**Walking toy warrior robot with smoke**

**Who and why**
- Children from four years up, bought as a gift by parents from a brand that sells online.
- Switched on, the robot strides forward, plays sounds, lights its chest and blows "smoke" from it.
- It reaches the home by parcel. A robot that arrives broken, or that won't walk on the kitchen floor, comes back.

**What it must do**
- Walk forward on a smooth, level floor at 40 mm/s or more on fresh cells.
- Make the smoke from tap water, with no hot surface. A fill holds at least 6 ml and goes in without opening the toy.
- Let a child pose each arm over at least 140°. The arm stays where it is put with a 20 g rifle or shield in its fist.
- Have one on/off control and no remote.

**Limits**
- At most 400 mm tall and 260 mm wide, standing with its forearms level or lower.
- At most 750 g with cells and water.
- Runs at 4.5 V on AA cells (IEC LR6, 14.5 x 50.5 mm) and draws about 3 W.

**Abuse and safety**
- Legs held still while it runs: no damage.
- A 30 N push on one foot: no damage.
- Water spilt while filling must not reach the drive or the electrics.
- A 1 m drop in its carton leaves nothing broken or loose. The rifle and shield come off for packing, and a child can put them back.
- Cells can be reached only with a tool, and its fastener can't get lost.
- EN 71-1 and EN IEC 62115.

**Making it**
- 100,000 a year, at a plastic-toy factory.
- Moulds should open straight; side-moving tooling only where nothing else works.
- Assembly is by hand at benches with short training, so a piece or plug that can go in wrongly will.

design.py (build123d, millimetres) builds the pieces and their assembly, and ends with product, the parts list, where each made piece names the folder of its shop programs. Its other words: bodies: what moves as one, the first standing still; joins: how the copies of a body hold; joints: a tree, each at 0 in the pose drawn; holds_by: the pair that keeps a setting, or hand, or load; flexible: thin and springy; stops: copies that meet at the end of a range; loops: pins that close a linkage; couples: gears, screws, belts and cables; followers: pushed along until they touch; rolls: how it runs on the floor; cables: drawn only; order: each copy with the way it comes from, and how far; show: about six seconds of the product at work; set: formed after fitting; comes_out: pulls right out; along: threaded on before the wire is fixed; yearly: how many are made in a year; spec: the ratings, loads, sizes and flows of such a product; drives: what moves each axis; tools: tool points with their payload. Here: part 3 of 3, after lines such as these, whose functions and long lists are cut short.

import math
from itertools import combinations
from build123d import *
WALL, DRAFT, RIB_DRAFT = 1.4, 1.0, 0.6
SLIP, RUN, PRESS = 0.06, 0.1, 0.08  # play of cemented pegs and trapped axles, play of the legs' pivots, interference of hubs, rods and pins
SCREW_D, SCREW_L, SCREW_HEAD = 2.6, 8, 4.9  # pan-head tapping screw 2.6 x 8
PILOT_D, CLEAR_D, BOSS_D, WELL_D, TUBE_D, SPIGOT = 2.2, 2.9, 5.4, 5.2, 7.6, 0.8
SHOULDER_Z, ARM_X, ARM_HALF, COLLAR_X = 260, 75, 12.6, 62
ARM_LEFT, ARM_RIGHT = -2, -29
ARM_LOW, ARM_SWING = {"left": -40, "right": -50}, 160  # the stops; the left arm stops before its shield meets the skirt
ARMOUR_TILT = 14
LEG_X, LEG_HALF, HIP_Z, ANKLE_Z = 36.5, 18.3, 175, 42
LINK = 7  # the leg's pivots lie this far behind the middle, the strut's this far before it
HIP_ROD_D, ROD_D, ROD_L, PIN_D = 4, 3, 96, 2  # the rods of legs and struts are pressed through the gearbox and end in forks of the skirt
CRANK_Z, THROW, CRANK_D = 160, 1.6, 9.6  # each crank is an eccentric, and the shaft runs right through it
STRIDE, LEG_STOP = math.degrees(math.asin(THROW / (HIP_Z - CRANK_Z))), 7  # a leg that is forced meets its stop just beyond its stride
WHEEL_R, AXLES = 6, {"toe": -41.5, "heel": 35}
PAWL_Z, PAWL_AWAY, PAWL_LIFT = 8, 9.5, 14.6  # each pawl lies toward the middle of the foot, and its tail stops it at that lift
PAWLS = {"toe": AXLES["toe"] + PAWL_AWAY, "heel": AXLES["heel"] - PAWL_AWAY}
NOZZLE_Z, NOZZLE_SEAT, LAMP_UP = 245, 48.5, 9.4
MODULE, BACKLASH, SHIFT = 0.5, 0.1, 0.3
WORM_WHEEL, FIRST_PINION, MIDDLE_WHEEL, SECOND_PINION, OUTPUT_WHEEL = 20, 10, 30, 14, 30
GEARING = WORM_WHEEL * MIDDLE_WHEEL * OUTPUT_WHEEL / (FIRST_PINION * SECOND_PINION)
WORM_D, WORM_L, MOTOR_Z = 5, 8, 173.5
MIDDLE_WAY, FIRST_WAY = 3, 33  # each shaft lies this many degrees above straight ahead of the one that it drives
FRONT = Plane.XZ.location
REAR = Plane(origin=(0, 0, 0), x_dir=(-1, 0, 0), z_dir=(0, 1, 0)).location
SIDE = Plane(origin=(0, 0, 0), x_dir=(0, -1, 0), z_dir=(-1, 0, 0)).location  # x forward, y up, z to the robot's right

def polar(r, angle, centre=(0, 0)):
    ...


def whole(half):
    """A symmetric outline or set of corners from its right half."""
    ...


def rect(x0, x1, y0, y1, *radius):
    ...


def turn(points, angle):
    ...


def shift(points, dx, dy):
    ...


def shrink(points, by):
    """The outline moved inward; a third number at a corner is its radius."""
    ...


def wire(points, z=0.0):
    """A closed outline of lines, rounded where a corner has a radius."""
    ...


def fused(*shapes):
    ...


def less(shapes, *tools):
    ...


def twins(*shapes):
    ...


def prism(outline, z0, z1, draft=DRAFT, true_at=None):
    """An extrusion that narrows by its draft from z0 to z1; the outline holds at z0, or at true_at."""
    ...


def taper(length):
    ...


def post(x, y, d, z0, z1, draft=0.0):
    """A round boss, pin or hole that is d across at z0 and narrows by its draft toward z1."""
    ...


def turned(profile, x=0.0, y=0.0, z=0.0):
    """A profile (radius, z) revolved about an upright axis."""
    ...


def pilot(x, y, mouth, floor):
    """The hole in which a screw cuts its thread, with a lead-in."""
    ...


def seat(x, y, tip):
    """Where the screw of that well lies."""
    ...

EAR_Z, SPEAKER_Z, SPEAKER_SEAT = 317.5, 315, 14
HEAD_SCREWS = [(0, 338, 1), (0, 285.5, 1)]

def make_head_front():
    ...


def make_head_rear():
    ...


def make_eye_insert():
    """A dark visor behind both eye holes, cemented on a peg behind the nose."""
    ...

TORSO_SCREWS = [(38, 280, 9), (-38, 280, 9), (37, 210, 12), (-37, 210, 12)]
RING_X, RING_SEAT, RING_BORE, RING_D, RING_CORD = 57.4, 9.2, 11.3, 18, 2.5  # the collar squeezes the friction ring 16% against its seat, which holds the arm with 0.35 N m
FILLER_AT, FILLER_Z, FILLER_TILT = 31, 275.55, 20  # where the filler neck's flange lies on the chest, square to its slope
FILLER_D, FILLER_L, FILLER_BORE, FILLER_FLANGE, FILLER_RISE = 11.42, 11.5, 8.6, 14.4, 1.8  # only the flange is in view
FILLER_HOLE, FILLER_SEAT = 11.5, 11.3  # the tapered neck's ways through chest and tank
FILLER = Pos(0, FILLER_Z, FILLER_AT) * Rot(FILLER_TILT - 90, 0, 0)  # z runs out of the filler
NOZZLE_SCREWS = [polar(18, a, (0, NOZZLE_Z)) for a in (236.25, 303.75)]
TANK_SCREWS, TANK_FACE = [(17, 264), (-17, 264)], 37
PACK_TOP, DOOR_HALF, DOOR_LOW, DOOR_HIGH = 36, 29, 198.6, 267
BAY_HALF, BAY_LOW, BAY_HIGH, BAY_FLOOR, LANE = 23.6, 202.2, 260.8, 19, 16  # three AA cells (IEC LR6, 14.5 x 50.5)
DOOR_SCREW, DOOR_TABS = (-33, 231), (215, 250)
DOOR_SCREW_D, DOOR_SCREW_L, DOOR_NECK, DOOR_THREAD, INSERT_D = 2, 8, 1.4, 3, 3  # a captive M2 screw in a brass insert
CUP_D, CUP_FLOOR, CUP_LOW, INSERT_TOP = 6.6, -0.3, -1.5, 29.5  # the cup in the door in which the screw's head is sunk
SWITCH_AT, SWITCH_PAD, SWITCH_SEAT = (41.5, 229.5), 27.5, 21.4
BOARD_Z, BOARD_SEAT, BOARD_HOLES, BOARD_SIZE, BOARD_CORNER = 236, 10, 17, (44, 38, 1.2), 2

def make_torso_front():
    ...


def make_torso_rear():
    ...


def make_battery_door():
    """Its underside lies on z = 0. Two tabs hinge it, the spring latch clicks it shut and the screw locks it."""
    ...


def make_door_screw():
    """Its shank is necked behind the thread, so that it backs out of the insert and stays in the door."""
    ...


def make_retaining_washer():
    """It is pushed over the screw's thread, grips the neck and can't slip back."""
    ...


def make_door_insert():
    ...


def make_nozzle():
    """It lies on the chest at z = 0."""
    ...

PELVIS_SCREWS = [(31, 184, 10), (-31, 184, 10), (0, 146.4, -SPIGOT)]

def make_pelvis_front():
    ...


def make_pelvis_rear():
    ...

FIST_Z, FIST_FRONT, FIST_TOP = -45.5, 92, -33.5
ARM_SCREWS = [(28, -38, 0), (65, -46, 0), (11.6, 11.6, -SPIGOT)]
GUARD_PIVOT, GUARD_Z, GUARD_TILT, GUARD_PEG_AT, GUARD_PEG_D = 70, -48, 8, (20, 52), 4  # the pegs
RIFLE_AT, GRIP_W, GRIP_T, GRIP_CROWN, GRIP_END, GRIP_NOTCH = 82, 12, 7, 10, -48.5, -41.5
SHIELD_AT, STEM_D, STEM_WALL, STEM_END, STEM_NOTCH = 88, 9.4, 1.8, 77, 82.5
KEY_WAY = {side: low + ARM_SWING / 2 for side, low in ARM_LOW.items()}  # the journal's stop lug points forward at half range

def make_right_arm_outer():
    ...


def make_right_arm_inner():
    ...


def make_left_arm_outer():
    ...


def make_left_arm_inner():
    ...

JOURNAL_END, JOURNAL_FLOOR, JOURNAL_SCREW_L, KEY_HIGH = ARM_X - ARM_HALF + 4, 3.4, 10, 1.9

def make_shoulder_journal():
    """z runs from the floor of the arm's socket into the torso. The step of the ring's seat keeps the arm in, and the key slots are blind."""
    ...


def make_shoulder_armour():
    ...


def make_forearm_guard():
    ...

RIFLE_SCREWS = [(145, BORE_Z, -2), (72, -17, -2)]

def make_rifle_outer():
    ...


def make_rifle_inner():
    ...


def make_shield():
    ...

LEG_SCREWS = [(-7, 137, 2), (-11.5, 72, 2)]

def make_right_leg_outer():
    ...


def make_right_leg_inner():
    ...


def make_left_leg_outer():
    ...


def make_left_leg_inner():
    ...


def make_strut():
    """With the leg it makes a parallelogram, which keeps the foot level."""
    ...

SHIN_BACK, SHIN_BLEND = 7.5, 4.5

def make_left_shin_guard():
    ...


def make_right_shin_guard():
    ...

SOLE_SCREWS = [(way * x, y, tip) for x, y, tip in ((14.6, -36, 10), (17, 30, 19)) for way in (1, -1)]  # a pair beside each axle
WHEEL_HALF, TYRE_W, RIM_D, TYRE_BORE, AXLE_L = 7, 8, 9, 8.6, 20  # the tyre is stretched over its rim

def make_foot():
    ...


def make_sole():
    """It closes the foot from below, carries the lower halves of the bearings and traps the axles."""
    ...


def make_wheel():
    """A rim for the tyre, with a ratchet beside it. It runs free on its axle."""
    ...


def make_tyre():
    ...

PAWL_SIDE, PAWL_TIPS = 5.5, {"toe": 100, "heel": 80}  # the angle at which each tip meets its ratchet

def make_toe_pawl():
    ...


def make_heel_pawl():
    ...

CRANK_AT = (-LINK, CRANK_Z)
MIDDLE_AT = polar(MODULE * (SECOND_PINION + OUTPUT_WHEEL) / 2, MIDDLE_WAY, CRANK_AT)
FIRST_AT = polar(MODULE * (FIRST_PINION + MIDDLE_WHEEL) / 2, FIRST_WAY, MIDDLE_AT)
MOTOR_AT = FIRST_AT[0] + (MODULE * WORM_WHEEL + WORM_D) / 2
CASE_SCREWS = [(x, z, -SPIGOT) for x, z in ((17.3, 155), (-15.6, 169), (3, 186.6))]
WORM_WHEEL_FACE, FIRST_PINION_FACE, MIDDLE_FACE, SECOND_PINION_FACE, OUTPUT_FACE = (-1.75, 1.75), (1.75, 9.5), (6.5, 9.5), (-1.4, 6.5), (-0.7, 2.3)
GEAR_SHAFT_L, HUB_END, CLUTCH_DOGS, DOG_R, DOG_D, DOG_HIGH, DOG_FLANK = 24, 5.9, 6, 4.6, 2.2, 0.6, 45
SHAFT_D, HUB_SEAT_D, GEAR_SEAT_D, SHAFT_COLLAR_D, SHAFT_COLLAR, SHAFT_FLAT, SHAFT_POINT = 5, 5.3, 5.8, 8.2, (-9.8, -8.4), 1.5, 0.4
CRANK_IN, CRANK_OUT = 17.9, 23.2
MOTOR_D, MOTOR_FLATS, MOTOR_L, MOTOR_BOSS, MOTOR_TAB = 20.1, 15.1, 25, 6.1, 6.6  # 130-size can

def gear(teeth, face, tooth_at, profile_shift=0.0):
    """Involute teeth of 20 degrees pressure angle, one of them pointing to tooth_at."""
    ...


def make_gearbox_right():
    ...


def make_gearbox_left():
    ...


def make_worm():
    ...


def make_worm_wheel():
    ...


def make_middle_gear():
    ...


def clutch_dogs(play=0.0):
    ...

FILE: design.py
def make_output_gear():
    """Free on the crankshaft; its dogs ride out of the clutch hub when a leg is held."""
    with BuildPart() as wheel:
        add(gear(OUTPUT_WHEEL, OUTPUT_FACE, MIDDLE_WAY, -SHIFT))
        add(clutch_dogs())
        Hole((GEAR_SEAT_D + 0.15) / 2)
    return wheel.part


def make_clutch_hub():
    """It slips over the journal, and is pressed on the knurl up to the shaft's step, which sets the spring."""
    face, r = OUTPUT_FACE[1], (HUB_SEAT_D - PRESS) / 2
    with BuildPart() as hub:
        add(turned([(r + 0.15, face), (6.3, face), (6.3, face + 2), (4.3, face + 2), (4.25, HUB_END), (r, HUB_END), (r, face + 0.4)]))
        add(clutch_dogs(0.06), mode=Mode.SUBTRACT)
    return hub.part


CLUTCH_SPRING = dict(wire=0.7, outer=7.6, active_coils=4, free_length=12, fitted_length=round(OUTPUT_FACE[0] - SHAFT_COLLAR[1], 1))  # 6.9 N, and 7.8 as the dogs ride out


def coil(sizes):
    with BuildPart() as spring:
        Cylinder(sizes["outer"] / 2, sizes["fitted_length"], align=(Align.CENTER, Align.CENTER, Align.MIN))
        Hole(sizes["outer"] / 2 - sizes["wire"])
    return spring.part


def make_clutch_spring():
    return coil(CLUTCH_SPRING)


def make_crank():
    """An eccentric with a D-hole. It is pressed on up to the end of the shaft's flat."""
    r = (SHAFT_D - PRESS) / 2
    with BuildPart() as crank:
        add(post(0, THROW, CRANK_D, CRANK_IN, CRANK_OUT))
        chamfer(crank.edges().group_by(Axis.Z)[-1], 0.6)
        with BuildSketch(Plane.XY.offset(CRANK_IN)):
            Circle(r)
            with Locations((0, -SHAFT_FLAT - r)):
                Rectangle(2 * r, 2 * r, mode=Mode.SUBTRACT)
        extrude(amount=CRANK_OUT - CRANK_IN, mode=Mode.SUBTRACT)
        chamfer(crank.faces().sort_by(Axis.Z)[0].inner_wires()[0].edges(), 0.3)
    return crank.part


def rod(d, length):
    with BuildPart() as pin:
        Cylinder(d / 2, length)
        chamfer(pin.edges().filter_by(GeomType.CIRCLE), d / 10)
    return pin.part


def crankshaft_profile():
    """From the left: a journal, the spring's collar, the gear's seat, the hub's knurled seat and the other journal."""
    r, steps = SHAFT_D / 2, [(SHAFT_COLLAR_D, *SHAFT_COLLAR), (GEAR_SEAT_D, SHAFT_COLLAR[1], OUTPUT_FACE[1]), (HUB_SEAT_D, OUTPUT_FACE[1], HUB_END)]
    return [(0, -CRANK_OUT), (r - SHAFT_POINT, -CRANK_OUT), (r, SHAFT_POINT - CRANK_OUT), (r, SHAFT_COLLAR[0]), *((d / 2, z) for d, *span in steps for z in span),
            (r, HUB_END + 0.4), (r, CRANK_OUT - SHAFT_POINT), (r - SHAFT_POINT, CRANK_OUT), (0, CRANK_OUT)]


def make_crankshaft():
    """Its two flats face opposite ways, so that the cranks go on only half a turn apart."""
    with BuildPart() as shaft:
        add(turned(crankshaft_profile()))
        flat = prism(rect(-SHAFT_D, SHAFT_D, -SHAFT_D, -SHAFT_FLAT), CRANK_IN, CRANK_OUT + 1, 0)
        add([flat, Rot(180, 0, 0) * flat], mode=Mode.SUBTRACT)
    return shaft.part


def make_hip_rod():
    return rod(HIP_ROD_D, ROD_L)


def make_strut_rod():
    return rod(ROD_D, ROD_L)


def make_motor():
    with BuildPart() as motor:
        for d, z0, z1 in ((MOTOR_D, 0, -20), (MOTOR_D - 1, -20, -MOTOR_L)):  # can and end cap
            with BuildSketch(Plane.XY.offset(z0)):
                Circle(d / 2)
                Rectangle(d + 1, MOTOR_FLATS + d - MOTOR_D, mode=Mode.INTERSECT)
            extrude(amount=z1 - z0)
        fillet(motor.faces().sort_by(Axis.Z)[-1].edges(), 0.9)
        add([post(0, 0, MOTOR_BOSS, 0, 1.6), post(0, 0, MOTOR_BOSS, -MOTOR_L, -MOTOR_L - 1.5)])
        add(twins(prism(rect(MOTOR_TAB - 0.2, MOTOR_TAB + 0.2, -1, 1), -MOTOR_L, -MOTOR_L - 3, 0)))
        add(post(0, 0, PIN_D + 0.04, -2.6, 2), mode=Mode.SUBTRACT)
    return motor.part


def make_motor_shaft():
    with BuildPart() as shaft:
        add(post(0, 0, PIN_D, -2.5, 9))
        chamfer(shaft.edges().group_by(Axis.Z)[-1], 0.2)
    return shaft.part


# ================================================================ mist unit, in the coordinates of the torso front
TANK_HALF, TANK_LOW, TANK_HIGH, TANK_BACK, TANK_ROOF = 12.2, 239, 269, 19, 2.4
DISC_D, DISC_T, WICK_D, WICK_L, CAP_SCREW, CAP_TOP, VENT_D = 16, 0.6, 6, 13, 15.6, 45.3, 0.5
GASKET_BORE, GASKET_T, GASKET_SQUEEZED = 13, 1.5, 1.2  # two silicone O-rings hold the disc by its rim alone
DISC_AT, CAP_AT, LEAD_WAY = TANK_FACE + GASKET_SQUEEZED, TANK_FACE + 2 * GASKET_SQUEEZED + DISC_T, 35
DIRECTOR = 0.4  # the ridge on the lid that melts in the ultrasonic weld; the lid is drawn as it stands on it under the horn
LID_AT = TANK_BACK - DIRECTOR
WICK_SPRING = dict(wire=0.3, outer=5, active_coils=6, free_length=11, fitted_length=round(DISC_AT - WICK_L - LID_AT, 1))  # 0.5 N
TANK_SECTION = rect(-TANK_HALF, TANK_HALF, TANK_LOW, TANK_HIGH, 3)
TANK_ROOM = shrink(rect(-TANK_HALF, TANK_HALF, TANK_LOW, TANK_HIGH - TANK_ROOF + WALL, 3), WALL)


def tank_cup():
    plate = TANK_FACE - WALL
    with BuildPart() as tank:
        add(prism(whole([(8, 234, 2), (19.5, 241, 2), (21, 267.5, 2), (12, TANK_HIGH)]), plate, TANK_FACE, 0))
        add(prism(TANK_SECTION, plate, TANK_BACK, RIB_DRAFT))
        add(less(prism(TANK_ROOM, plate, TANK_BACK - 1, -RIB_DRAFT), post(0, NOZZLE_Z, WICK_D + 4.6, plate - 2.8, plate + 1, -DRAFT)), mode=Mode.SUBTRACT)
        add(less(post(0, NOZZLE_Z, DISC_D + 3.4, TANK_FACE, CAP_AT - 0.3), post(0, NOZZLE_Z, DISC_D + 0.5, TANK_FACE, 45),
                 prism(shift(turn(rect(0, 12, -1.6, 1.6), LEAD_WAY), 0, NOZZLE_Z), TANK_FACE, 45, 0)))
        add([post(0, NOZZLE_Z, WICK_D + 0.1, 30, 40, -RIB_DRAFT)] + [post(x, z, CLEAR_D, 34, 38) for x,
            z in TANK_SCREWS + [(CAP_SCREW, NOZZLE_Z), (-CAP_SCREW, NOZZLE_Z)]], mode=Mode.SUBTRACT)
    return tank.part


def make_tank():
    with BuildPart() as tank:
        add(tank_cup())
        add(FILLER * post(0, 0, FILLER_SEAT, 0, -FILLER_L - 1), mode=Mode.SUBTRACT)
    return tank.part


def make_filler_neck():
    """It goes in from outside and is cemented in chest and tank. Its flange, on z = 0, shuts the chest, so that what overflows runs down outside."""
    r, inside = FILLER_D / 2, FILLER_BORE / 2
    tip = r - taper(FILLER_L)
    with BuildPart() as neck:
        add(turned([(inside + 0.5, FILLER_RISE), (FILLER_FLANGE / 2 - 0.05, FILLER_RISE, 0.5), (FILLER_FLANGE / 2, 0), (r, 0), (tip, 0.5 - FILLER_L), (tip - 0.3, -FILLER_L),
                    (inside + taper(FILLER_L + FILLER_RISE), -FILLER_L), (inside, FILLER_RISE - 0.5)]))
    return neck.part


def make_tank_lid():
    """A spigot centres it, a ridge of 60 degrees runs round the middle of the tank's rim, and a peg holds the wick's spring."""
    ridge = lambda way: Solid.make_loft([wire(shrink(TANK_SECTION, WALL / 2 + way * half), z) for z, half in ((LID_AT, 0.3), (TANK_BACK, 0.06))], ruled=True)
    with BuildPart() as lid:
        add(prism(shrink(TANK_SECTION, 0.15), LID_AT - WALL, LID_AT, 0))
        add(less(ridge(-1), ridge(1)))
        add(less(prism(shrink(TANK_ROOM, -0.05), LID_AT, LID_AT + 1.9, 3), prism(shrink(TANK_ROOM, 1.2), LID_AT, 25, 0)))
        add(less(post(0, NOZZLE_Z, 4.2, LID_AT, LID_AT + 2.4, 5), post(0, NOZZLE_Z, 1.7, LID_AT, 25, -DRAFT)))
    return lid.part


def make_disc_cap():
    """A tray, whose walls keep it flat between its screws."""
    tray = whole([(5, 7.9), (CAP_SCREW, 2.1), (CAP_SCREW, -2.1), (5, -7.9)])
    with BuildPart() as cap:
        add([post(0, 0, DISC_D + 3.4, CAP_AT, CAP_AT + 1.35), prism(tray, CAP_AT, CAP_TOP)])
        add(prism(shrink(tray, 1.35), CAP_AT + 1.35, CAP_TOP + 1, -RIB_DRAFT), mode=Mode.SUBTRACT)
        add([post(x, 0, BOSS_D, CAP_AT, z, DRAFT) for x in (CAP_SCREW, -CAP_SCREW) for z in (TANK_FACE, CAP_TOP)])
        Hole(4.8)
        add([pilot(x, 0, TANK_FACE, 50) for x in (CAP_SCREW, -CAP_SCREW)], mode=Mode.SUBTRACT)
    return cap.part


def make_mist_disc():
    with BuildPart() as disc:
        add(post(0, 0, DISC_D, 0, DISC_T))
        add(post(0, 0, 7.5, 0.1, 1), mode=Mode.SUBTRACT)  # the piezo ring leaves the perforated foil bare
    return disc.part


def make_wick():
    with BuildPart() as wick:
        add(post(0, 0, WICK_D, DISC_AT - WICK_L, DISC_AT))
    return wick.part


def make_wick_spring():
    return coil(WICK_SPRING)


def plug_blank():
    r = FILLER_BORE / 2 + 0.35
    with BuildPart() as plug:
        add(turned([(0, 0), (2.6, 0), (2.8, -3.5), (r - 0.6, -3.5), (r, -2.6), (r, 0), (7.4, 0), (7.4, 1.7, 1), (0, 2.2)]))
        add(prism([(-7, -8.6, 0.8), (1, -7), (-7, 1)], 0, 1.5))  # the lip that a fingernail lifts
    return plug.part


def make_filler_plug():
    """Its rim lies on the filler neck at z = 0. A pinhole lets air in as the tank empties, and is too fine to let water out."""
    with BuildPart() as plug:
        add(plug_blank())
        Hole(VENT_D / 2)
    return plug.part


# ================================================================ electrics
CELL_L, CELL_D, CONTACT_T, CONTACT_HIGH, BRIDGE_W, END_W, TAG_W, TAG_L = 50.3, 14.3, 0.5, 15, 30.4, 14.2, 3.4, 5
CELL_AXIS, PIP_D, PIP = 7.45, 5.4, 0.8  # a boss pressed in each contact reaches past the ribs that hold it
CELL_AT = BAY_FLOOR + CELL_AXIS
PIPS = {True: [0], False: [LANE / 2, -LANE / 2]}  # on an end contact, and on a bridge
CELL_SPRING = dict(wire=0.5, outer=5.2, active_coils=4, free_length=9.5, fitted_length=round(BAY_HIGH - BAY_LOW - CELL_L - 2 * (CONTACT_T + PIP), 1))
BRIDGE, END_CONTACT = (whole([(TAG_W / 2, -TAG_L, 0.8), (TAG_W / 2, 0, 0.3), (wide / 2, 0, 1), (wide / 2, CONTACT_HIGH, 1)]) for wide in (BRIDGE_W, END_W))
TAG_HOLE, TAG_BEND = (0, 1.7 - TAG_L, 1.2), 0.3
SWITCH_L, SWITCH_W, SWITCH_H, SWITCH_TRAVEL, SWITCH_PINS = 12.7, 6.9, 8, 4, 4.7
WIRE_D = 1
JST = {  # pitch, the shroud's reach past its end pins and to its two sides, its height bare and plugged, and grams a pole of socket and plug
    "EH": dict(pitch=2.5, end=2.5, sides=(-2.2, 1.6), high=6, plugged=8.1, header="EH-A", rating="3 A, 250 V", grams=(0.09, 0.07)),
    "PH": dict(pitch=2, end=1.95, sides=(-2.8, 1.7), high=6, plugged=8, header="PH-K-S", rating="2 A, 100 V", grams=(0.065, 0.05)),
    "ZH": dict(pitch=1.5, end=1.5, sides=(-2.2, 1.3), high=4.5, plugged=5.6, header="ZR", rating="1 A, 50 V", grams=(0.035, 0.025)),
}
HOUSINGS = {"cells": ("EH", 2), "speaker": ("ZH", 3), "lamp": ("ZH", 2), "disc": ("PH", 2), "switch": ("PH", 4), "motor": ("PH", 3)}
BOARD_PADS = {"cells": (-17, 16), "speaker": (-7, 16), "lamp": (3, 16), "disc": (13, 16), "switch": (-18, -14.9), "motor": (-2, -14.9)}  # the first pin of each socket


def contact_blank(outline, pierced):
    with BuildPart() as plate:
        add(prism(outline, 0, CONTACT_T, 0))
        for x in PIPS[pierced]:
            add(post(x, CELL_AXIS, PIP_D + 2 * PIP, CONTACT_T, CONTACT_T + PIP, 45))
            add(post(x, CELL_AXIS, PIP_D + 2 * PIP, 0, PIP, 45), mode=Mode.SUBTRACT)
        if pierced:
            add(post(*TAG_HOLE, -1, 1), mode=Mode.SUBTRACT)
    return plate.part


def folded(blank):
    """A rigid contact plate as fitted: its tag is folded over behind the bay's floor. The cell springs do the pressing."""
    start, arc = TAG_BEND - WALL - 0.05, math.pi / 2 * (TAG_BEND + CONTACT_T / 2)
    fold = Axis((0, start, CONTACT_T + TAG_BEND), (-1, 0, 0))
    with BuildPart() as plate:
        add(blank.split(Plane.ZX.offset(start)))
        add(Solid.revolve(Plane.XZ.offset(-start) * Face(wire(rect(-TAG_W / 2, TAG_W / 2, 0, CONTACT_T))), 90, fold))
        add((Pos(0, arc, 0) * blank.split(Plane.ZX.offset(start - arc), keep=Keep.BOTTOM)).rotate(fold, 90))
    return plate.part


def make_bridge_contact():
    return folded(contact_blank(BRIDGE, False))


def make_end_contact():
    return folded(contact_blank(END_CONTACT, True))


def make_cell_spring():
    return coil(CELL_SPRING)


def make_cell():
    r = CELL_D / 2
    with BuildPart() as cell:
        add(turned([(0, 0), (r - 0.4, 0), (r, 0.5), (r, 48.6), (r - 0.4, 49.1), (2.55, 49.1), (2.55, CELL_L), (0, CELL_L)]))
    return cell.part


def make_board():
    with BuildPart() as board:
        with BuildSketch():
            RectangleRounded(*BOARD_SIZE[:2], BOARD_CORNER)
            with Locations((BOARD_HOLES, 0), (-BOARD_HOLES, 0)):
                Circle(CLEAR_D / 2, mode=Mode.SUBTRACT)
        extrude(amount=BOARD_SIZE[2])
    return board.part


def shroud_outline(series, poles):
    """A JST socket about its first pin."""
    size = JST[series]
    return rect(-size["end"], (poles - 1) * size["pitch"] + size["end"], *size["sides"])


def plug_body(series, poles, tight=0.0):
    """What of a plug is in its socket, with the key that lets it in only one way round."""
    size = JST[series]
    key = shift(rect(-0.6, 0.6, 0, size["sides"][1]), (poles - 1) * size["pitch"] / 2, 0)
    return fused(prism(shrink(shroud_outline(series, poles), 0.5 - tight), 1.5, size["high"], 0), prism(key, 1.5, size["high"], 0))


def make_board_socket(series="PH", poles=2):
    with BuildPart() as shroud:
        add(prism(shroud_outline(series, poles), 0, JST[series]["high"], 0))
        add(plug_body(series, poles), mode=Mode.SUBTRACT)
    return shroud.part


def make_lead_plug(series="PH", poles=2):
    with BuildPart() as housing:
        add(plug_body(series, poles, 0.02) + [prism(shroud_outline(series, poles), JST[series]["high"], JST[series]["plugged"], 0)])
    return housing.part


def make_switch_body():
    with BuildPart() as body:
        with Locations((0, 0, SWITCH_H / 2)):
            Box(SWITCH_L - 0.4, SWITCH_W - 0.4, SWITCH_H)
            with Locations((0, 0, 0.4)):
                Box(SWITCH_L, SWITCH_W, SWITCH_H - 0.8)
        with Locations((0, 0, SWITCH_H)):
            Box(4.2 + SWITCH_TRAVEL, 3.2, 2, mode=Mode.SUBTRACT)
        with Locations(*[(k * SWITCH_PINS, 0, -1.2) for k in (-1, 0, 1)]):
            Box(1.2, 0.4, 4)
    return body.part


def make_switch_lever():
    with BuildPart() as lever:
        add(prism(shift(rect(-2, 2, -1.5, 1.5), -SWITCH_TRAVEL / 2, 0), SWITCH_H - 0.95, SWITCH_H + 4, 0))
    return lever.part


def make_switch_slider():
    """Trapped between the switch and the wall. z = 0 is the switch's top face; x is the way that it slides."""
    with BuildPart() as slider:
        add([prism(rect(-3.1, 3.1, -2.6, 2.6), 3.1, 1.1), prism(rect(-7.1, 7.1, -2.75, 2.75), 3.1, 4.3), prism(rect(-2.5, 2.5, -2.3, 2.3), 4.3, 7)])
        add([prism(rect(x - 0.45, x + 0.45, -2.1, 2.1), 7, 7.4) for x in (-1.8, 0, 1.8)])
        add(prism(shrink(rect(-2, 2, -1.5, 1.5), -SLIP / 2), 0, 4, 0), mode=Mode.SUBTRACT)
    return slider.part


def make_speaker():
    with BuildPart() as speaker:
        add(turned([(0, -5), (6.75, -5, 0.5), (6.75, -3.1), (11.4, -3.1), (11.7, -1.1), (14, -1.1), (14, 0), (12, 0), (12, -0.4), (9.2, -0.4), (4.9, -1.8), (0, -0.6)]))
        add(prism(rect(-2.6, 2.6, -10.7, -7.1), -3.7, -3.1, 0))  # terminal board
    return speaker.part


def make_lamp():
    with BuildPart() as lamp:
        add(turned([(0, 0), (2.9, 0), (2.9, 1), (2.5, 1), (2.5, 8.6, 2.45), (0, 8.6)]))
        add(twins(prism(rect(1.02, 1.52, -0.25, 0.25), -4, 0, 0)))
    return lamp.part


def make_screw(length=SCREW_L):
    r, head = SCREW_D / 2, SCREW_HEAD / 2
    with BuildPart() as screw:
        add(turned([(0, -length), (0.25, -length), (r, 2.1 - length), (r, 0), (head, 0), (head, 1.25), (1.65, 2.15), (0, 2.15)]))
        add([prism(turn(rect(-1.3, 1.3, -0.3, 0.3), a), 1, 3, 0) for a in (0, 90)], mode=Mode.SUBTRACT)
    return screw.part


def o_ring(d, cord):
    with BuildPart() as ring:
        Torus((d + cord) / 2, cord / 2)
    return ring.part


def dowel(d, length):
    with BuildPart() as pin:
        add(Pos(0, 0, length / 2) * rod(d, length))
    return pin.part


# ================================================================ places
ANKLE_PIN_L, STRUT_PIN_L = 32, 26
OVER = Rot(0, 180, 0)
SIDES = {"left": 1, "right": -1}
ARMS = {side: Pos(way * ARM_X, 0, SHOULDER_Z) * SIDE * Rot(0, 0, angle) for (side, way), angle in zip(SIDES.items(), (ARM_LEFT, ARM_RIGHT))}
FEET = {side: Pos(way * LEG_X, 0, 0) for side, way in SIDES.items()}
LEGS = {side: place * SIDE for side, place in FEET.items()}
INWARD = {"left": Location(), "right": OVER}  # turns +z of a limb's coordinates toward the body
JOURNALS = [ARMS[s] * Rot(0, 0, -KEY_WAY[s]) * Rot(90 - 90 * way, 0, 0) * Pos(0, 0, ARM_X - JOURNAL_END) for s, way in SIDES.items()]
WHEELS = [place * Pos(0, y, WHEEL_R) * SIDE * Rot(0, 0, PAWL_TIPS[end]) for place in FEET.values() for end, y in AXLES.items()]
MOTOR = Pos(0, -MOTOR_AT, MOTOR_Z) * Rot(0, 0, -90) * Rot(180, 0, 0)
SWITCH = REAR * Pos(*SWITCH_AT, SWITCH_SEAT - SWITCH_H) * Rot(0, 0, 90)
BOARD = REAR * Pos(0, BOARD_Z, BOARD_SEAT) * OVER
SOCKETS = {pair: BOARD * Pos(*at, BOARD_SIZE[2]) for pair, at in BOARD_PADS.items()}
LANES = [(LANE, 1), (0, -1), (-LANE, 1)]  # each cell's place, and the way that its plus end points


def upright(x, z, w, way=1):
    """A place in the battery bay whose z points up (1) or down (-1)."""
    return REAR * Pos(x, z, w) * Rot(-90 * way, 0, 0)


def contact(x, way):
    """A plate against the bay's lower (1) or upper (-1) end."""
    return REAR * Pos(x, BAY_LOW if way > 0 else BAY_HIGH, BAY_FLOOR) * Rot(0, 0, 90 + 90 * way) * Rot(90, 0, 0)


def limb_screws(frames, screws):
    return [frames[s] * Pos(x, z, 0) * INWARD[s] * seat(0, 0, tip) for s in SIDES for x, z, tip in screws]


if __name__ == "__main__":
    screw, axle, cell, cell_spring = make_screw(), dowel(PIN_D, AXLE_L), make_cell(), make_cell_spring()
    armour, guard_plate, journal, ring = make_shoulder_armour(), make_forearm_guard(), make_shoulder_journal(), o_ring(RING_D, RING_CORD)
    foot, sole, strut, wheel, tyre = make_foot(), make_sole(), make_strut(), make_wheel(), make_tyre()
    toe_pawl, heel_pawl = make_toe_pawl(), make_heel_pawl()
    crank, gasket, bridge, end_contact = make_crank(), o_ring(GASKET_BORE, GASKET_T), make_bridge_contact(), make_end_contact()
    journal_screw = make_screw(JOURNAL_SCREW_L)
    ankle_pin, strut_pin, gear_shaft = dowel(ROD_D, ANKLE_PIN_L), dowel(ROD_D, STRUT_PIN_L), dowel(PIN_D, GEAR_SHAFT_L)
    bay_end = lambda way: (BAY_LOW if way > 0 else BAY_HIGH) + way * (CONTACT_T + PIP)
    assembly = Compound(children=[
        FRONT * make_torso_front(),  # Torso front-1
        REAR * make_torso_rear(),  # Torso rear-1
        *[REAR * seat(*s) * screw for s in TORSO_SCREWS],  # Torso screw
        FRONT * make_head_front(),  # Head front-1
        REAR * make_head_rear(),  # Head rear-1
        FRONT * make_eye_insert(),  # Eye insert-1
        REAR * Pos(0, SPEAKER_Z, SPEAKER_SEAT) * make_speaker(),  # Speaker-1
        *[REAR * seat(*s) * screw for s in HEAD_SCREWS],  # Head screw
        FRONT * Pos(0, NOZZLE_Z, NOZZLE_SEAT) * make_nozzle(),  # Nozzle-1
        FRONT * Pos(0, NOZZLE_Z + LAMP_UP, NOZZLE_SEAT - 0.8) * make_lamp(),  # Lamp-1
        *[FRONT * Pos(x, z, NOZZLE_SEAT - WALL) * OVER * screw for x, z in NOZZLE_SCREWS],  # Nozzle screw
        FRONT * make_tank(),  # Tank-1
        FRONT * FILLER * make_filler_neck(),  # Filler neck-1
        FRONT * make_tank_lid(),  # Tank lid-1
        FRONT * Pos(0, NOZZLE_Z, 0) * make_wick(),  # Wick-1
        FRONT * Pos(0, NOZZLE_Z, LID_AT) * make_wick_spring(),  # Wick spring-1

        FRONT * Pos(0, NOZZLE_Z, DISC_AT) * make_mist_disc(),  # Mist disc-1
        *[FRONT * Pos(0, NOZZLE_Z, w + GASKET_SQUEEZED / 2) * gasket for w in (TANK_FACE, DISC_AT + DISC_T)],  # Disc gasket
        FRONT * Pos(0, NOZZLE_Z, 0) * make_disc_cap(),  # Disc cap-1
        *[FRONT * Pos(x, NOZZLE_Z, TANK_FACE - WALL) * OVER * screw for x in (CAP_SCREW, -CAP_SCREW)],  # Cap screw
        *[FRONT * Pos(x, z, TANK_FACE - WALL) * OVER * screw for x, z in TANK_SCREWS],  # Tank screw
        FRONT * FILLER * Pos(0, 0, FILLER_RISE) * make_filler_plug(),  # Filler plug-1
        REAR * Pos(0, 0, PACK_TOP - WALL) * make_battery_door(),  # Battery door-1
        REAR * Pos(*DOOR_SCREW, PACK_TOP - WALL + CUP_FLOOR) * make_door_screw(),  # Door screw-1
        REAR * Pos(*DOOR_SCREW, INSERT_TOP + 0.6) * make_retaining_washer(),  # Retaining washer-1
        REAR * Pos(*DOOR_SCREW, INSERT_TOP) * make_door_insert(),  # Door insert-1
        *[upright(x, bay_end(way) + way * CELL_SPRING["fitted_length"], CELL_AT, way) * cell for x, way in LANES],  # Cell
        *[upright(x, bay_end(way), CELL_AT, way) * cell_spring for x, way in LANES],  # Cell spring
        *[contact(way * LANE / 2, way) * bridge for way in (1, -1)],  # Bridge contact
        *[contact(-way * LANE, way) * end_contact for way in (-1, 1)],  # End contact
        BOARD * make_board(),  # Board-1
        *[BOARD * Pos(x, 0, BOARD_SIZE[2]) * screw for x in (BOARD_HOLES, -BOARD_HOLES)],  # Board screw
        SOCKETS["cells"] * make_board_socket(*HOUSINGS["cells"]),  # Board socket EH2-1
        SOCKETS["speaker"] * make_board_socket(*HOUSINGS["speaker"]),  # Board socket ZH3-1
        SOCKETS["lamp"] * make_board_socket(*HOUSINGS["lamp"]),  # Board socket ZH2-1
        SOCKETS["disc"] * make_board_socket(*HOUSINGS["disc"]),  # Board socket-1
        SOCKETS["switch"] * make_board_socket(*HOUSINGS["switch"]),  # Board socket PH4-1
        SOCKETS["motor"] * make_board_socket(*HOUSINGS["motor"]),  # Board socket PH3-1
        SOCKETS["cells"] * make_lead_plug(*HOUSINGS["cells"]),  # Lead plug EH2-1
        SOCKETS["speaker"] * make_lead_plug(*HOUSINGS["speaker"]),  # Lead plug ZH3-1
        SOCKETS["lamp"] * make_lead_plug(*HOUSINGS["lamp"]),  # Lead plug ZH2-1
        SOCKETS["disc"] * make_lead_plug(*HOUSINGS["disc"]),  # Lead plug-1
        SOCKETS["switch"] * make_lead_plug(*HOUSINGS["switch"]),  # Lead plug PH4-1
        SOCKETS["motor"] * make_lead_plug(*HOUSINGS["motor"]),  # Lead plug PH3-1
        SWITCH * make_switch_body(),  # Switch body-1
        SWITCH * make_switch_lever(),  # Switch lever-1
        SWITCH * Pos(-SWITCH_TRAVEL / 2, 0, SWITCH_H) * make_switch_slider(),  # Switch slider-1
        FRONT * make_pelvis_front(),  # Pelvis front-1
        REAR * make_pelvis_rear(),  # Pelvis rear-1
        *[REAR * seat(*s) * screw for s in PELVIS_SCREWS],  # Pelvis screw
        SIDE * make_gearbox_right(),  # Gearbox right-1
        SIDE * make_gearbox_left(),  # Gearbox left-1
        *[SIDE * Pos(x, z, 0) * OVER * seat(0, 0, tip) * screw for x, z, tip in CASE_SCREWS],  # Gearbox screw
        MOTOR * make_motor(),  # Motor-1
        MOTOR * make_motor_shaft(),  # Motor shaft-1
        Pos(0, -MOTOR_AT, FIRST_AT[1]) * Rot(0, 0, -90) * make_worm(),  # Worm-1
        SIDE * Pos(*FIRST_AT) * make_worm_wheel(),  # Worm wheel-1
        SIDE * Pos(*MIDDLE_AT) * make_middle_gear(),  # Middle gear-1
        *[SIDE * Pos(*at, -GEAR_SHAFT_L / 2) * gear_shaft for at in (FIRST_AT, MIDDLE_AT)],  # Gear shaft
        SIDE * Pos(*CRANK_AT) * make_output_gear(),  # Output gear-1
        SIDE * Pos(*CRANK_AT) * make_clutch_hub(),  # Clutch hub-1
        SIDE * Pos(*CRANK_AT, SHAFT_COLLAR[1]) * make_clutch_spring(),  # Clutch spring-1
        SIDE * Pos(*CRANK_AT) * make_crankshaft(),  # Crankshaft-1
        *[SIDE * Pos(*CRANK_AT) * Rot(angle, 0, 0) * crank for angle in (180, 0)],  # Crank
        SIDE * Pos(-LINK, HIP_Z) * make_hip_rod(),  # Hip rod-1
        SIDE * Pos(LINK, HIP_Z) * make_strut_rod(),  # Strut rod-1
        LEGS["left"] * make_left_leg_outer(),  # Left leg outer-1
        LEGS["left"] * make_left_leg_inner(),  # Left leg inner-1
        LEGS["right"] * make_right_leg_outer(),  # Right leg outer-1
        LEGS["right"] * make_right_leg_inner(),  # Right leg inner-1
        *[place * screw for place in limb_screws(LEGS, LEG_SCREWS)],  # Leg screw
        FEET["left"] * Pos(0, SHIN_BACK, 0) * FRONT * make_left_shin_guard(),  # Left shin guard-1
        FEET["right"] * Pos(0, SHIN_BACK, 0) * FRONT * make_right_shin_guard(),  # Right shin guard-1
        *[place * Pos(LINK, (HIP_Z + ANKLE_Z) / 2) * strut for place in LEGS.values()],  # Strut
        *[place * Pos(-LINK, ANKLE_Z, -ANKLE_PIN_L / 2) * ankle_pin for place in LEGS.values()],  # Ankle pin
        *[place * Pos(LINK, ANKLE_Z, -STRUT_PIN_L / 2) * strut_pin for place in LEGS.values()],  # Strut pin
        *[place * foot for place in FEET.values()],  # Foot
        *[place * sole for place in FEET.values()],  # Sole
        *[place * OVER * seat(-x, y, tip) * screw for place in FEET.values() for x, y, tip in SOLE_SCREWS],  # Sole screw
        *[place * wheel for place in WHEELS],  # Wheel
        *[place * tyre for place in WHEELS],  # Tyre
        *[place * Pos(0, 0, -AXLE_L / 2) * axle for place in WHEELS],  # Axle
        *[place * Pos(0, PAWLS["toe"], PAWL_Z) * SIDE * toe_pawl for place in FEET.values()],  # Toe pawl
        *[place * Pos(0, PAWLS["heel"], PAWL_Z) * SIDE * heel_pawl for place in FEET.values()],  # Heel pawl
        ARMS["left"] * make_left_arm_outer(),  # Left arm outer-1
        ARMS["left"] * make_left_arm_inner(),  # Left arm inner-1
        ARMS["right"] * make_right_arm_outer(),  # Right arm outer-1
        ARMS["right"] * make_right_arm_inner(),  # Right arm inner-1
        *[place * screw for place in limb_screws(ARMS, ARM_SCREWS)],  # Arm screw
        *[place * journal for place in JOURNALS],  # Shoulder journal
        *[place * Pos(0, 0, JOURNAL_FLOOR) * journal_screw for place in JOURNALS],  # Journal screw
        *[place * Pos(0, 0, JOURNAL_END - (RING_X + COLLAR_X - WALL) / 2 + 0.1) * ring for place in JOURNALS],  # Friction ring
        *[ARMS[s] * Rot(0, 0, ARMOUR_TILT) * Rot(-90, 0, 0) * Rot(0, 0, 90 * way) * armour for s, way in SIDES.items()],  # Shoulder armour
        *[ARMS[s] * Pos(GUARD_PIVOT, GUARD_Z, 0) * Rot(0, 0, -GUARD_TILT) * Pos(-GUARD_PIVOT, 0, 0) * Rot(90 + 90 * way, 0, 0) * Rot(0, 0, -90) * guard_plate for s, way in SIDES.items()],  # Forearm guard
        ARMS["right"] * make_rifle_outer(),  # Rifle outer-1
        ARMS["right"] * make_rifle_inner(),  # Rifle inner-1
        *[ARMS["right"] * Pos(x, z, 0) * OVER * seat(0, 0, tip) * screw for x, z, tip in RIFLE_SCREWS],  # Rifle screw
        ARMS["left"] * Pos(SHIELD_AT, FIST_Z, 0) * Rot(0, 90, 0) * make_shield(),  # Shield-1
    ])

# ================================================================ the product
TURQUOISE, NAVY, GUNMETAL, NATURAL = "#2fbcd3 plastic", "#18203c plastic", "#5a5a5c plastic", "#f0eee6 plastic"
X, Y, Z, BACK_X, BACK_Y, DOWN = [1, 0, 0], [0, 1, 0], [0, 0, 1], [-1, 0, 0], [0, -1, 0], [0, 0, -1]
SCREWED = {"Torso": 4, "Head": 2, "Nozzle": 2, "Cap": 2, "Tank": 2, "Board": 2, "Pelvis": 3, "Gearbox": 3, "Leg": 4, "Sole": 8, "Arm": 6, "Rifle": 2}
MOTOR_NAME, SWITCH_NAME = "small brushed DC motor 130, 6 V, 12500 rpm, knurled shaft", "slide switch SPDT, 12.7 x 6.9, 4 mm travel, lever 4"


def made(material, finish, *names):
    return {name: {"folder": name.lower().replace(" ", "_"), "material": material, "finish": finish} for name in names}


def copies(name, *numbers):
    return [f"{name}-{n}" for n in numbers]


def screws(where):
    return copies(f"{where} screw", *range(1, SCREWED[where] + 1))


def put(names, way=None, travel=30, **more):
    return {"put": [names] if isinstance(names, str) else names, **({"from": way, "travel": travel} if way else {}), **more}


def keyed(piece, pair):
    """The name of a pair's socket or plug: all but the plain two-pole PH bear their series and poles."""
    series, poles = HOUSINGS[pair]
    return piece if (series, poles) == ("PH", 2) else f"{piece} {series}{poles}"


def connector(pair):
    """A pair's socket and plug, as bought."""
    series, poles = HOUSINGS[pair]
    size = JST[series]
    kinds = {"Board socket": f"header B{poles}B-{size['header']}, {poles} poles", "Lead plug": f"plug {series}R-{poles} with crimp contacts"}
    return {keyed(piece, pair): {"bought": f"JST {series} {kind}, {size['rating']}", "material": "PA6", "finish": NATURAL, "grams": round(poles * grams, 2)}
            for (piece, kind), grams in zip(kinds.items(), size["grams"])}


def sockets(*pairs):
    return [keyed("Board socket", pair) + "-1" for pair in pairs]


def plugs(*pairs):
    return [keyed("Lead plug", pair) + "-1" for pair in pairs]


def hinge(name, on, y, z, x=0, **more):
    return {"name": name, "type": "hinge", "on": on, "moves": name, "at": [x, y, z], "axis": X, **more}


def lead(colour, pair, pad, *route):
    """A wire from a plug on the board, through points, to a terminal; the last two entries are that terminal and the way into it."""
    (x, y), size = BOARD_PADS[pair], JST[HOUSINGS[pair][0]]
    start = [x + pad * size["pitch"], BOARD_SEAT - BOARD_SIZE[2] - size["plugged"], BOARD_Z + y]
    *points, end, way = map(list, route)
    spots = [start, *points, end]
    between = [["body", p, list((Vector(*b) - Vector(*a)).normalized())] for a, p, b in zip(spots, points, spots[2:])]
    return {"d": WIRE_D, "finish": f"{colour} plastic", "through": [["body", start, BACK_Y], *between, ["body", end, way]]}


def slack(depth):
    """The loop in which a lead to the chest lies beside the tank."""
    return [(23, -depth, 270), (39, -depth, 267), (43, -depth, 245), (35, -depth - 2, 228), (25, -depth - 8, 238)]


def limb_parts(side):
    """The bodies, joints, joins and steps of one side's leg and arm."""
    way, n, name = SIDES[side], 1 + (side == "right"), side.capitalize()
    x, out, inward, pair = way * LEG_X, [way, 0, 0], [-way, 0, 0], (2 * n - 1, 2 * n)
    angle = ARM_LEFT if way > 0 else ARM_RIGHT
    ahead = lambda tilt: [0, -math.cos(math.radians(angle + tilt)), math.sin(math.radians(angle + tilt))]
    leg_outer, leg_inner, shin, arm_outer_half, arm_inner_half = (f"{name} {part}-1" for part in ("leg outer", "leg inner", "shin guard", "arm outer", "arm inner"))
    arm_screws, sole_screws = copies("Arm screw", *range(3 * n - 2, 3 * n + 1)), copies("Sole screw", *range(4 * n - 3, 4 * n + 1))
    weapon = ["Shield-1"] if way > 0 else ["Rifle outer-1", "Rifle inner-1", *screws("Rifle")]
    low = ARM_LOW[side] - angle
    bodies = {f"{side} hip": [leg_outer, leg_inner, shin, *copies("Leg screw", *pair)], f"{side} strut": [f"Strut-{n}"],
              f"{side} ankle": [f"Foot-{n}", f"Sole-{n}", f"Ankle pin-{n}", f"Strut pin-{n}", *copies("Axle", *pair), *sole_screws],
              f"{side} shoulder": [arm_outer_half, arm_inner_half, *arm_screws, *weapon,
                                   *(f"{p}-{n}" for p in ("Shoulder journal", "Journal screw", "Friction ring", "Shoulder armour", "Forearm guard"))]}
    swing = [-round(STRIDE + 0.05, 1), round(STRIDE + 0.05, 1)]
    joints = [hinge(f"{side} hip", "body", LINK, HIP_Z, x, range=swing), hinge(f"{side} strut", "body", -LINK, HIP_Z, x, range=swing),
              hinge(f"{side} ankle", f"{side} hip", LINK, ANKLE_Z, x, range=swing),
              {**hinge(f"{side} shoulder", "body", 0, SHOULDER_Z, way * COLLAR_X), "axis": BACK_X,
               "range": [low, low + ARM_SWING], "holds_by": [f"Friction ring-{n}", "Torso rear-1"]}]
    joins = [[shin, leg_outer, "glue"], [f"Shoulder armour-{n}", arm_outer_half, "glue"], [f"Forearm guard-{n}", arm_outer_half, "glue"],  # solvent cement on the pegs
             [weapon[0], arm_outer_half, "snap"], [weapon[way < 0], arm_inner_half, "snap"]]
    joins += [[f"{pin} pin-{n}", f"Foot-{n}", "press"] for pin in ("Ankle", "Strut")]
    stops = [{"joint": f"{side} shoulder", "at": end, "between": [f"Shoulder journal-{n}", "Torso rear-1"]} for end in (low, low + ARM_SWING)]
    followers, wheels, steps, pawls = [], [], [], [f"Toe pawl-{n}", f"Heel pawl-{n}"]
    for k, (end, y), lifts, copy in zip(pair, AXLES.items(), (BACK_X, X), pawls):
        roller, catch = f"{side} {end} wheel", f"{side} {end} pawl"
        bodies |= {roller: [f"Wheel-{k}", f"Tyre-{k}"], catch: [copy]}
        joints += [hinge(roller, f"{side} ankle", y, WHEEL_R, x), {**hinge(catch, f"{side} ankle", PAWLS[end], PAWL_Z, x), "axis": lifts, "range": [-3, PAWL_LIFT]}]
        joins.append([f"Tyre-{k}", f"Wheel-{k}", "press"])  # the tyre is stretched over its rim
        stops.append({"joint": catch, "at": PAWL_LIFT, "between": [copy, f"Sole-{n}"]})
        followers.append({"joint": catch, "between": [copy, f"Wheel-{k}"], "toward": -1})
        wheels.append([roller, f"Tyre-{k}"])
        steps.append({"group": roller, "steps": [put(f"Wheel-{k}"), put(f"Tyre-{k}", X), put(f"Axle-{k}", X)]})
    steps += [
        {"group": f"{side} leg", "steps": [
            put(f"Foot-{n}"), put(f"Strut-{n}", Z), put([f"Strut pin-{n}", f"Ankle pin-{n}"], out, 45),  # the foot is still open below for the fixture that holds the strut's eye
            put(pawls, DOWN), *(put(f"@{w}", DOWN) for w, _ in wheels), put(f"Sole-{n}", DOWN), put(sole_screws, DOWN), put(leg_outer, out, 45),
            put(leg_inner, inward, 45), put(copies("Leg screw", *pair), inward), put(shin, BACK_Y, 70)]},
        {"group": f"{side} journal", "steps": [put(f"Shoulder journal-{n}"), put(f"Friction ring-{n}", out)]},
        {"group": f"{side} arm", "steps": [
            put(arm_outer_half), put(arm_inner_half, inward), put(arm_screws, inward), put(f"@{side} journal", inward), put(f"Journal screw-{n}", inward),
            put(f"Shoulder armour-{n}", ahead(90 + ARMOUR_TILT), 45), put(f"Forearm guard-{n}", out, 40)]}]
    loops = [{"between": [f"{side} strut", f"{side} ankle"], "at": [x, -LINK, ANKLE_Z], "axis": X},
             {"between": [f"{side} hip", "crank"], "type": "slot", "at": [way * (CRANK_IN + CRANK_OUT) / 2, LINK, CRANK_Z - way * THROW], "axis": X, "along": Z}]
    return dict(bodies=bodies, joints=joints, joins=joins, followers=followers, wheels=wheels, steps=steps, loops=loops, stops=stops, ahead=ahead)


PLUG_WAY, TAG_BACK = [0, *polar(1, 90 + FILLER_TILT)], BAY_FLOOR - WALL - CONTACT_T
LEFT, RIGHT = limb_parts("left"), limb_parts("right")
DISC_LEADS = [(polar(8, LEAD_WAY + a, (0, NOZZLE_Z)), polar(14, LEAD_WAY + a * 0.6, (0, NOZZLE_Z))) for a in (5, -5)]
product = {
    "name": "Walking toy warrior robot with chest mist",
    "yearly": 100000,
    "pieces": {
        **made("ABS", TURQUOISE, "Torso front", "Torso rear", "Head front", "Head rear", "Battery door", "Pelvis front",
               "Pelvis rear", "Shoulder armour", "Forearm guard", "Left shin guard", "Right shin guard"),
        **made("ABS", NAVY, "Eye insert", "Nozzle", "Tank", "Tank lid", "Filler neck", "Disc cap", "Left leg outer",
               "Left leg inner", "Right leg outer", "Right leg inner", "Strut", "Foot", "Sole",
               "Left arm outer", "Left arm inner", "Right arm outer", "Right arm inner"),
        **made("ABS", GUNMETAL, "Rifle outer", "Rifle inner", "Shield"),
        **made("ABS", "#d8281c plastic", "Switch slider"),
        **made("acetal (POM)", NATURAL, "Gearbox right", "Gearbox left", "Worm", "Middle gear", "Clutch hub", "Crank", "Toe pawl", "Heel pawl"),
        **made("PA6", NATURAL, "Worm wheel", "Output gear"),
        **made("acetal (POM)", "black plastic", "Wheel", "Shoulder journal"),
        **made("TPE", "black rubber", "Tyre"),
        **made("silicone", "black rubber", "Filler plug"),
        **made("cold-heading steel C10C", "nickel", "Crankshaft", "Hip rod", "Strut rod"),
        **{name: {**entry, "set": True} for name, entry in made("steel DC01", "nickel", "Bridge contact", "End contact").items()},
        **made("spring steel", "nickel", "Cell spring"),
        **made("stainless steel 304", "stainless steel", "Clutch spring", "Wick spring"),
        **made("FR4", "green", "Board"),
        **{f"{where} screw": {"bought": f"TAPPING {SCREW_D}x{SCREW_L}"} for where in SCREWED},
        **{name: {"bought": f"ISO2338 {d}x{length}"} for name, d, length in (("Gear shaft", PIN_D, GEAR_SHAFT_L),
            ("Axle", PIN_D, AXLE_L), ("Ankle pin", ROD_D, ANKLE_PIN_L), ("Strut pin", ROD_D, STRUT_PIN_L))},
        "Journal screw": {"bought": f"TAPPING {SCREW_D}x{JOURNAL_SCREW_L}"},
        "Door screw": {"bought": f"captive pan-head screw M{DOOR_SCREW_D} x {DOOR_SCREW_L}, necked shank", "material": "steel", "finish": "nickel", "grams": 0.25,
                       "threads": [{"male": True, "d": DOOR_SCREW_D, "pitch": 0.4, "from": [0, 0, DOOR_THREAD - DOOR_SCREW_L], "to": [0, 0, -DOOR_SCREW_L]}]},
        "Retaining washer": {"bought": f"push-on nylon retaining washer for M{DOOR_SCREW_D}", "material": "PA6", "finish": NATURAL, "grams": 0.01, "flexible": True},
        "Door insert": {"bought": f"INSERT M{DOOR_SCREW_D}x{DOOR_THREAD}"},
        "Friction ring": {"bought": f"ORING {RING_D}x{RING_CORD}"},
        "Disc gasket": {"bought": f"ORING {GASKET_BORE}x{GASKET_T}", "material": "silicone", "finish": "white rubber"},
        **{name: entry for pair in HOUSINGS for name, entry in connector(pair).items()},
        "Cell": {"bought": "CELL AA", "grams": 23},
        "Lamp": {"bought": "LED 5", "finish": "clear"},
        "Motor": {"bought": MOTOR_NAME, "material": "steel", "finish": "zinc steel", "grams": 16.6},
        "Motor shaft": {"bought": MOTOR_NAME, "material": "steel", "finish": "steel", "grams": 0.27},
        "Switch body": {"bought": SWITCH_NAME, "material": "zinc steel", "finish": "zinc steel", "grams": 1.54},
        "Switch lever": {"bought": SWITCH_NAME, "material": "pom", "finish": "black plastic", "grams": 0.3},
        "Speaker": {"bought": "mylar toy speaker 28 mm, 8 ohm, 0.5 W", "material": "zinc steel", "finish": "zinc steel", "grams": 5.5},
        "Mist disc": {"bought": "perforated piezo atomiser disc 16 mm, 110 kHz, 1.5 W", "material": "stainless steel", "finish": "stainless steel", "grams": 0.7},
        "Wick": {"bought": f"cotton felt wick {WICK_D} x {WICK_L}", "material": "felt", "finish": "white felt", "grams": 0.1},
    },
    "bodies": {
        "body": ["Torso front-1"],
        "crank": ["Crankshaft-1", "Output gear-1", "Clutch hub-1", "Clutch spring-1", "Crank-1", "Crank-2"],
        "middle gear": ["Middle gear-1"], "worm wheel": ["Worm wheel-1"], "rotor": ["Motor shaft-1", "Worm-1"],
        "switch": ["Switch lever-1", "Switch slider-1"], "plug": ["Filler plug-1"],
        **LEFT["bodies"], **RIGHT["bodies"],
    },
    "joins": [
        ["Eye insert-1", "Head front-1", "glue"], ["Speaker-1", "Head rear-1", "glue"], ["Lamp-1", "Nozzle-1", "glue"],
        ["Filler neck-1", "Tank-1", "glue"], ["Filler neck-1", "Torso front-1", "glue"], ["Tank lid-1", "Tank-1", "weld"],  # solvent cement; ultrasonic
        ["Worm-1", "Motor shaft-1", "press"], ["Door insert-1", "Torso rear-1", "press"], ["Retaining washer-1", "Door screw-1", "press"],
        ["Battery door-1", "Torso rear-1", "snap"],
        *([rod_copy, f"Gearbox {side}-1", "press"] for rod_copy in ("Hip rod-1", "Strut rod-1") for side in SIDES),
        *(join for pair in HOUSINGS for join in ([*sockets(pair), "Board-1", "solder"], [*plugs(pair), *sockets(pair), "press"])),
        ["Cell spring-1", "Bridge contact-1", "solder"], ["Cell spring-2", "Bridge contact-2", "solder"], ["Cell spring-3", "End contact-2", "solder"],
        *([name, "Crankshaft-1", "press"] for name in ("Clutch hub-1", "Crank-1", "Crank-2")),
        *([name, "Torso rear-1", "stake"] for kind in ("Bridge", "End") for name in copies(f"{kind} contact", 1, 2)),  # their tags are folded over
        *LEFT["joins"], *RIGHT["joins"],
    ],
    "joints": [
        hinge("crank", "body", LINK, CRANK_Z), hinge("middle gear", "body", -MIDDLE_AT[0], MIDDLE_AT[1]), hinge("worm wheel", "body", -FIRST_AT[0], FIRST_AT[1]),
        {**hinge("rotor", "body", -MOTOR_AT, MOTOR_Z), "axis": Z},
        {"name": "switch", "type": "slide", "on": "body", "moves": "switch", "at": [-SWITCH_AT[0], SWITCH_SEAT, SWITCH_AT[1]], "axis": Z, "range": [0, SWITCH_TRAVEL]},
        {"name": "plug", "type": "slide", "on": "body", "moves": "plug", "at": [0, -FILLER_AT, FILLER_Z], "axis": PLUG_WAY,
         "range": [0, 60], "comes_out": True, "holds_by": ["Filler plug-1", "Filler neck-1"]},
        *LEFT["joints"], *RIGHT["joints"],
    ],
    "loops": LEFT["loops"] + RIGHT["loops"],
    "stops": LEFT["stops"] + RIGHT["stops"],
    "followers": LEFT["followers"] + RIGHT["followers"],
    "couples": [
        {"follows": "worm wheel", "drive": "rotor", "ratio": 1 / WORM_WHEEL, "between": ["Worm wheel-1", "Worm-1"]},
        {"follows": "middle gear", "drive": "worm wheel", "ratio": -FIRST_PINION / MIDDLE_WHEEL, "between": ["Middle gear-1", "Worm wheel-1"]},
        {"follows": "crank", "drive": "middle gear", "ratio": -SECOND_PINION / OUTPUT_WHEEL, "between": ["Output gear-1", "Middle gear-1"]},
    ],
    # The motor at 4.5 V: 9,400 rpm free, 7,000 at 0.7 mN m, stalled at 2.7 mN m. The train passes on 38%: 0.034 N m rated, 0.13 stalled, and 0.08 stalled on half-spent cells.
    # Walking asks 0.03 N m at most, and the greased clutch slips at 0.045 to 0.06. The crank makes about 62 turns a minute, and each carries the robot 45 mm.
    # A force on a foot reaches its crank 8.9 times as large: 30 N bends the 5 mm shaft with 210 MPa, about half of what it bears.
    "drives": [{"joint": "rotor", "by": ["Motor-1", "Motor shaft-1"], "rated": 0.0007, "peak": 0.0027, "speed": 42000}],
    "tools": [{"on": f"{side.capitalize()} arm outer-1", "at": list((ARMS[side] * Pos(RIFLE_AT, FIST_Z)).position), "payload_kg": 0.02} for side in SIDES],  # a weapon in each fist
    "rolls": {"along": BACK_Y, "wheels": LEFT["wheels"] + RIGHT["wheels"]},
    # One rail: three AA cells, 4.5 V, 0.7 A walking; cells -> J1 -> Q4, against reversed cells -> resettable fuse F1 -> slide switch SW1, which cuts everything.
    # Motor, 0.27 A: its own resettable fuse F2, Q1 with diode D1 -> J2 -> wire pair down the waist.     Speaker, 0.12 A: Q2 -> J3 -> pair up the neck.
    # Mist disc, 0.25 A: Q3 and the tapped step-up coil L1 -> J4 -> pair to the chest.     Lamp, 15 mA: U1 through R5 -> socket of D3 -> pair to the nozzle.
    # U1 reads the current of motor and mist at the shunt R8: it tunes the mist to the disc, keeps its power up, and stops a dry disc or a stalled motor.
    # Each pair ends in a keyed plug of its own series or width. Those to the chest lie in a loop, so that the chest can lie beside the back while they are plugged in.
    "cables": [
        lead("red", "cells", 0, (-18, -4, 256), (-19, 0, 262), (-17, 8, 260), (-LANE, TAG_BACK, BAY_HIGH - 3), Y),
        lead("black", "cells", 1, (-13, -4, 248), (0, -5, 236), (13, -4, 216), (LANE, 4, 207), (LANE, TAG_BACK, BAY_LOW + 3), Y),
        *(lead("red", "switch", k, (-21 + k, -4 - 2 * k, 224 + 2 * k), (-31, -3 - 2 * k, 228 + 3 * k), (-39, 2, SWITCH_AT[1] + k * SWITCH_PINS),
               (-SWITCH_AT[0], SWITCH_SEAT - SWITCH_H - 3.2, SWITCH_AT[1] + k * SWITCH_PINS), Y) for k in (0, 1)),
        *(lead(colour, "motor", k, (-2 + 3 * k, -4.5, 217), (2 * k, -9 - 7 * k, 210 + 2 * k), (0, -MOTOR_AT + way * MOTOR_TAB, MOTOR_Z + MOTOR_L + 3), DOWN) for k,
          way, colour in ((0, 1, "red"), (1, -1, "blue"))),
        *(lead("yellow", "speaker", k, (-7 + 3 * k, -4.5, 257), (way * 6, -2, 270), (way * 7, 0, 285), (way * 3, 2, 301), (way * 1.3, SPEAKER_SEAT - 3.7, SPEAKER_Z - 9), Y) for k,
          way in ((0, -1), (1, 1))),
        *(lead(colour, "lamp", k, (7 + k, -7 + 2 * k, 257), *slack(11 - 2 * k), (25.5, -31, 256 + 2 * k), (16, -43, 256 + 2 * k), (5 - 2.5 * k, -44, 258 + 2 * k),
               (1.27 - 2.54 * k, 4.4 - NOZZLE_SEAT, NOZZLE_Z + LAMP_UP + 0.25), DOWN) for k, colour in enumerate(("white", "green"))),
        *(lead(colour, "disc", k, (15 + 2 * k, -4.5 + k, 257), *slack(6 - 2 * k), (25 + 1.5 * k, -37, 252 - k), (x1 + 3, -38.6, z1),
               (x0, -DISC_AT - DISC_T / 2, z0), [-math.cos(math.radians(LEAD_WAY)), 0, -math.sin(math.radians(LEAD_WAY))])
          for k, (colour, ((x0, z0), (x1, z1))) in enumerate(zip(("red", "black"), DISC_LEADS))),
    ],
    "order": [
        {"group": "motor", "steps": [put(["Motor-1", "Motor shaft-1"]), put("Worm-1", DOWN)]},
        {"group": "clutch", "steps": [put("Crankshaft-1"), put("Clutch spring-1", BACK_X, 40), put("Output gear-1", BACK_X), put("Clutch hub-1", BACK_X)]},
        *LEFT["steps"], *RIGHT["steps"],
        {"group": "head", "steps": [put("Head rear-1"), put("Speaker-1", BACK_Y)]},
        {"group": "face", "steps": [put("Head front-1"), put("Eye insert-1", Y, 40)]},
        {"group": "whole head", "steps": [put("@head"), put("@face", BACK_Y, 40), put(screws("Head"), Y, 40)]},
        {"group": "mist unit", "steps": [put("Tank-1"), put("Tank lid-1", Y), put("Wick spring-1", BACK_Y), put("Wick-1", BACK_Y), put("Disc gasket-1", BACK_Y),
            put("Mist disc-1", BACK_Y), put("Disc gasket-2", BACK_Y), put("Disc cap-1", BACK_Y), put(screws("Cap"), Y)]},
        {"group": "nozzle", "steps": [put("Nozzle-1"), put("Lamp-1", Y)]},
        {"group": "chest", "steps": [put("Torso front-1"), put("@nozzle", BACK_Y), put(screws("Nozzle"), Y, 60), put("@mist unit", Y, 60),
                                     put("Filler neck-1", PLUG_WAY), put(screws("Tank"), Y, 60)]},
        *({"group": f"contact {n}", "steps": [put(plate), put(f"Cell spring-{n}", way)]} for n, plate,
          way in ((1, "Bridge contact-1", Z), (2, "Bridge contact-2", DOWN), (3, "End contact-2", Z))),
        {"group": "switch", "steps": [put(["Switch body-1", "Switch lever-1"]), put("Switch slider-1", Y)]},
        {"group": "board", "steps": [put("Board-1"), put(sockets(*HOUSINGS), BACK_Y)]},
        {"group": "door", "steps": [put("Battery door-1"), put("Door screw-1", Y), put("Retaining washer-1", BACK_Y)]},

        {"group": "back", "steps": [put("Torso rear-1"), put("Door insert-1", Y), *(put(f"@contact {n}", Y) for n in (1, 2, 3)), put("End contact-1", Y),
                                    put("@switch", BACK_Y, 50), put("@board", BACK_Y), put(screws("Board"), BACK_Y), put(plugs("cells", "switch"), BACK_Y)]},
        {"group": "rifle", "steps": [put("Rifle outer-1"), put("Rifle inner-1", X), put(screws("Rifle"), X)]},
        put("Gearbox right-1"), put(copies("Gear shaft", 1, 2), X), put("Middle gear-1", X), put("@motor", X), put("Worm wheel-1", X), put("@clutch", X, 40),
        put("Gearbox left-1", X, 40), put(screws("Gearbox"), X), put("Crank-1", X), put("Crank-2", BACK_X), put(["Hip rod-1", "Strut rod-1"], BACK_X, 100),
        put("@left leg", X, 60), put("@right leg", BACK_X, 60), put("Pelvis front-1", BACK_Y, 80), put("Pelvis rear-1", Y, 70), put(screws("Pelvis"), Y, 60),
        put("@back", Y, 70), put("@whole head", BACK_Y, 70), put("@left arm", BACK_Y, 70),
        put("@right arm", BACK_Y, 70), put(plugs("motor", "speaker", "lamp", "disc"), BACK_Y), put("@chest", BACK_Y, 70), put(screws("Torso"), Y, 70),
        put("Filler plug-1", PLUG_WAY, 70), put(copies("Cell", 1, 2, 3), Y),
        put("@door", path=[[1.35, 0.6, 0], [0.25, 0.6, 0], [0, 40, 0]], turn={"at": [-DOOR_HALF, PACK_TOP - WALL, 0], "axis": Z, "angle": 12}),
        put("@rifle", RIGHT["ahead"](90), 25), put("Shield-1", LEFT["ahead"](0)),
    ],
    "show": [
        {"move": {"switch": SWITCH_TRAVEL}, "seconds": 0.4},
        {"light": True, "seconds": 0.3},
        {"move": {"rotor": 720 * GEARING, "roll": 90}, "seconds": 1.9, "steady": True},
        {"move": {"right shoulder": 95, "left shoulder": 40}, "seconds": 1.2},
        {"move": {"rotor": 1440 * GEARING, "roll": 180}, "seconds": 1.9, "steady": True},
        {"move": {"right shoulder": 30, "left shoulder": 0}, "seconds": 1},
    ],
    "spec": {
        "grams": 570,
        "size": [230, None, 360], "volts": 4.5, "watts": 3,
    },
}
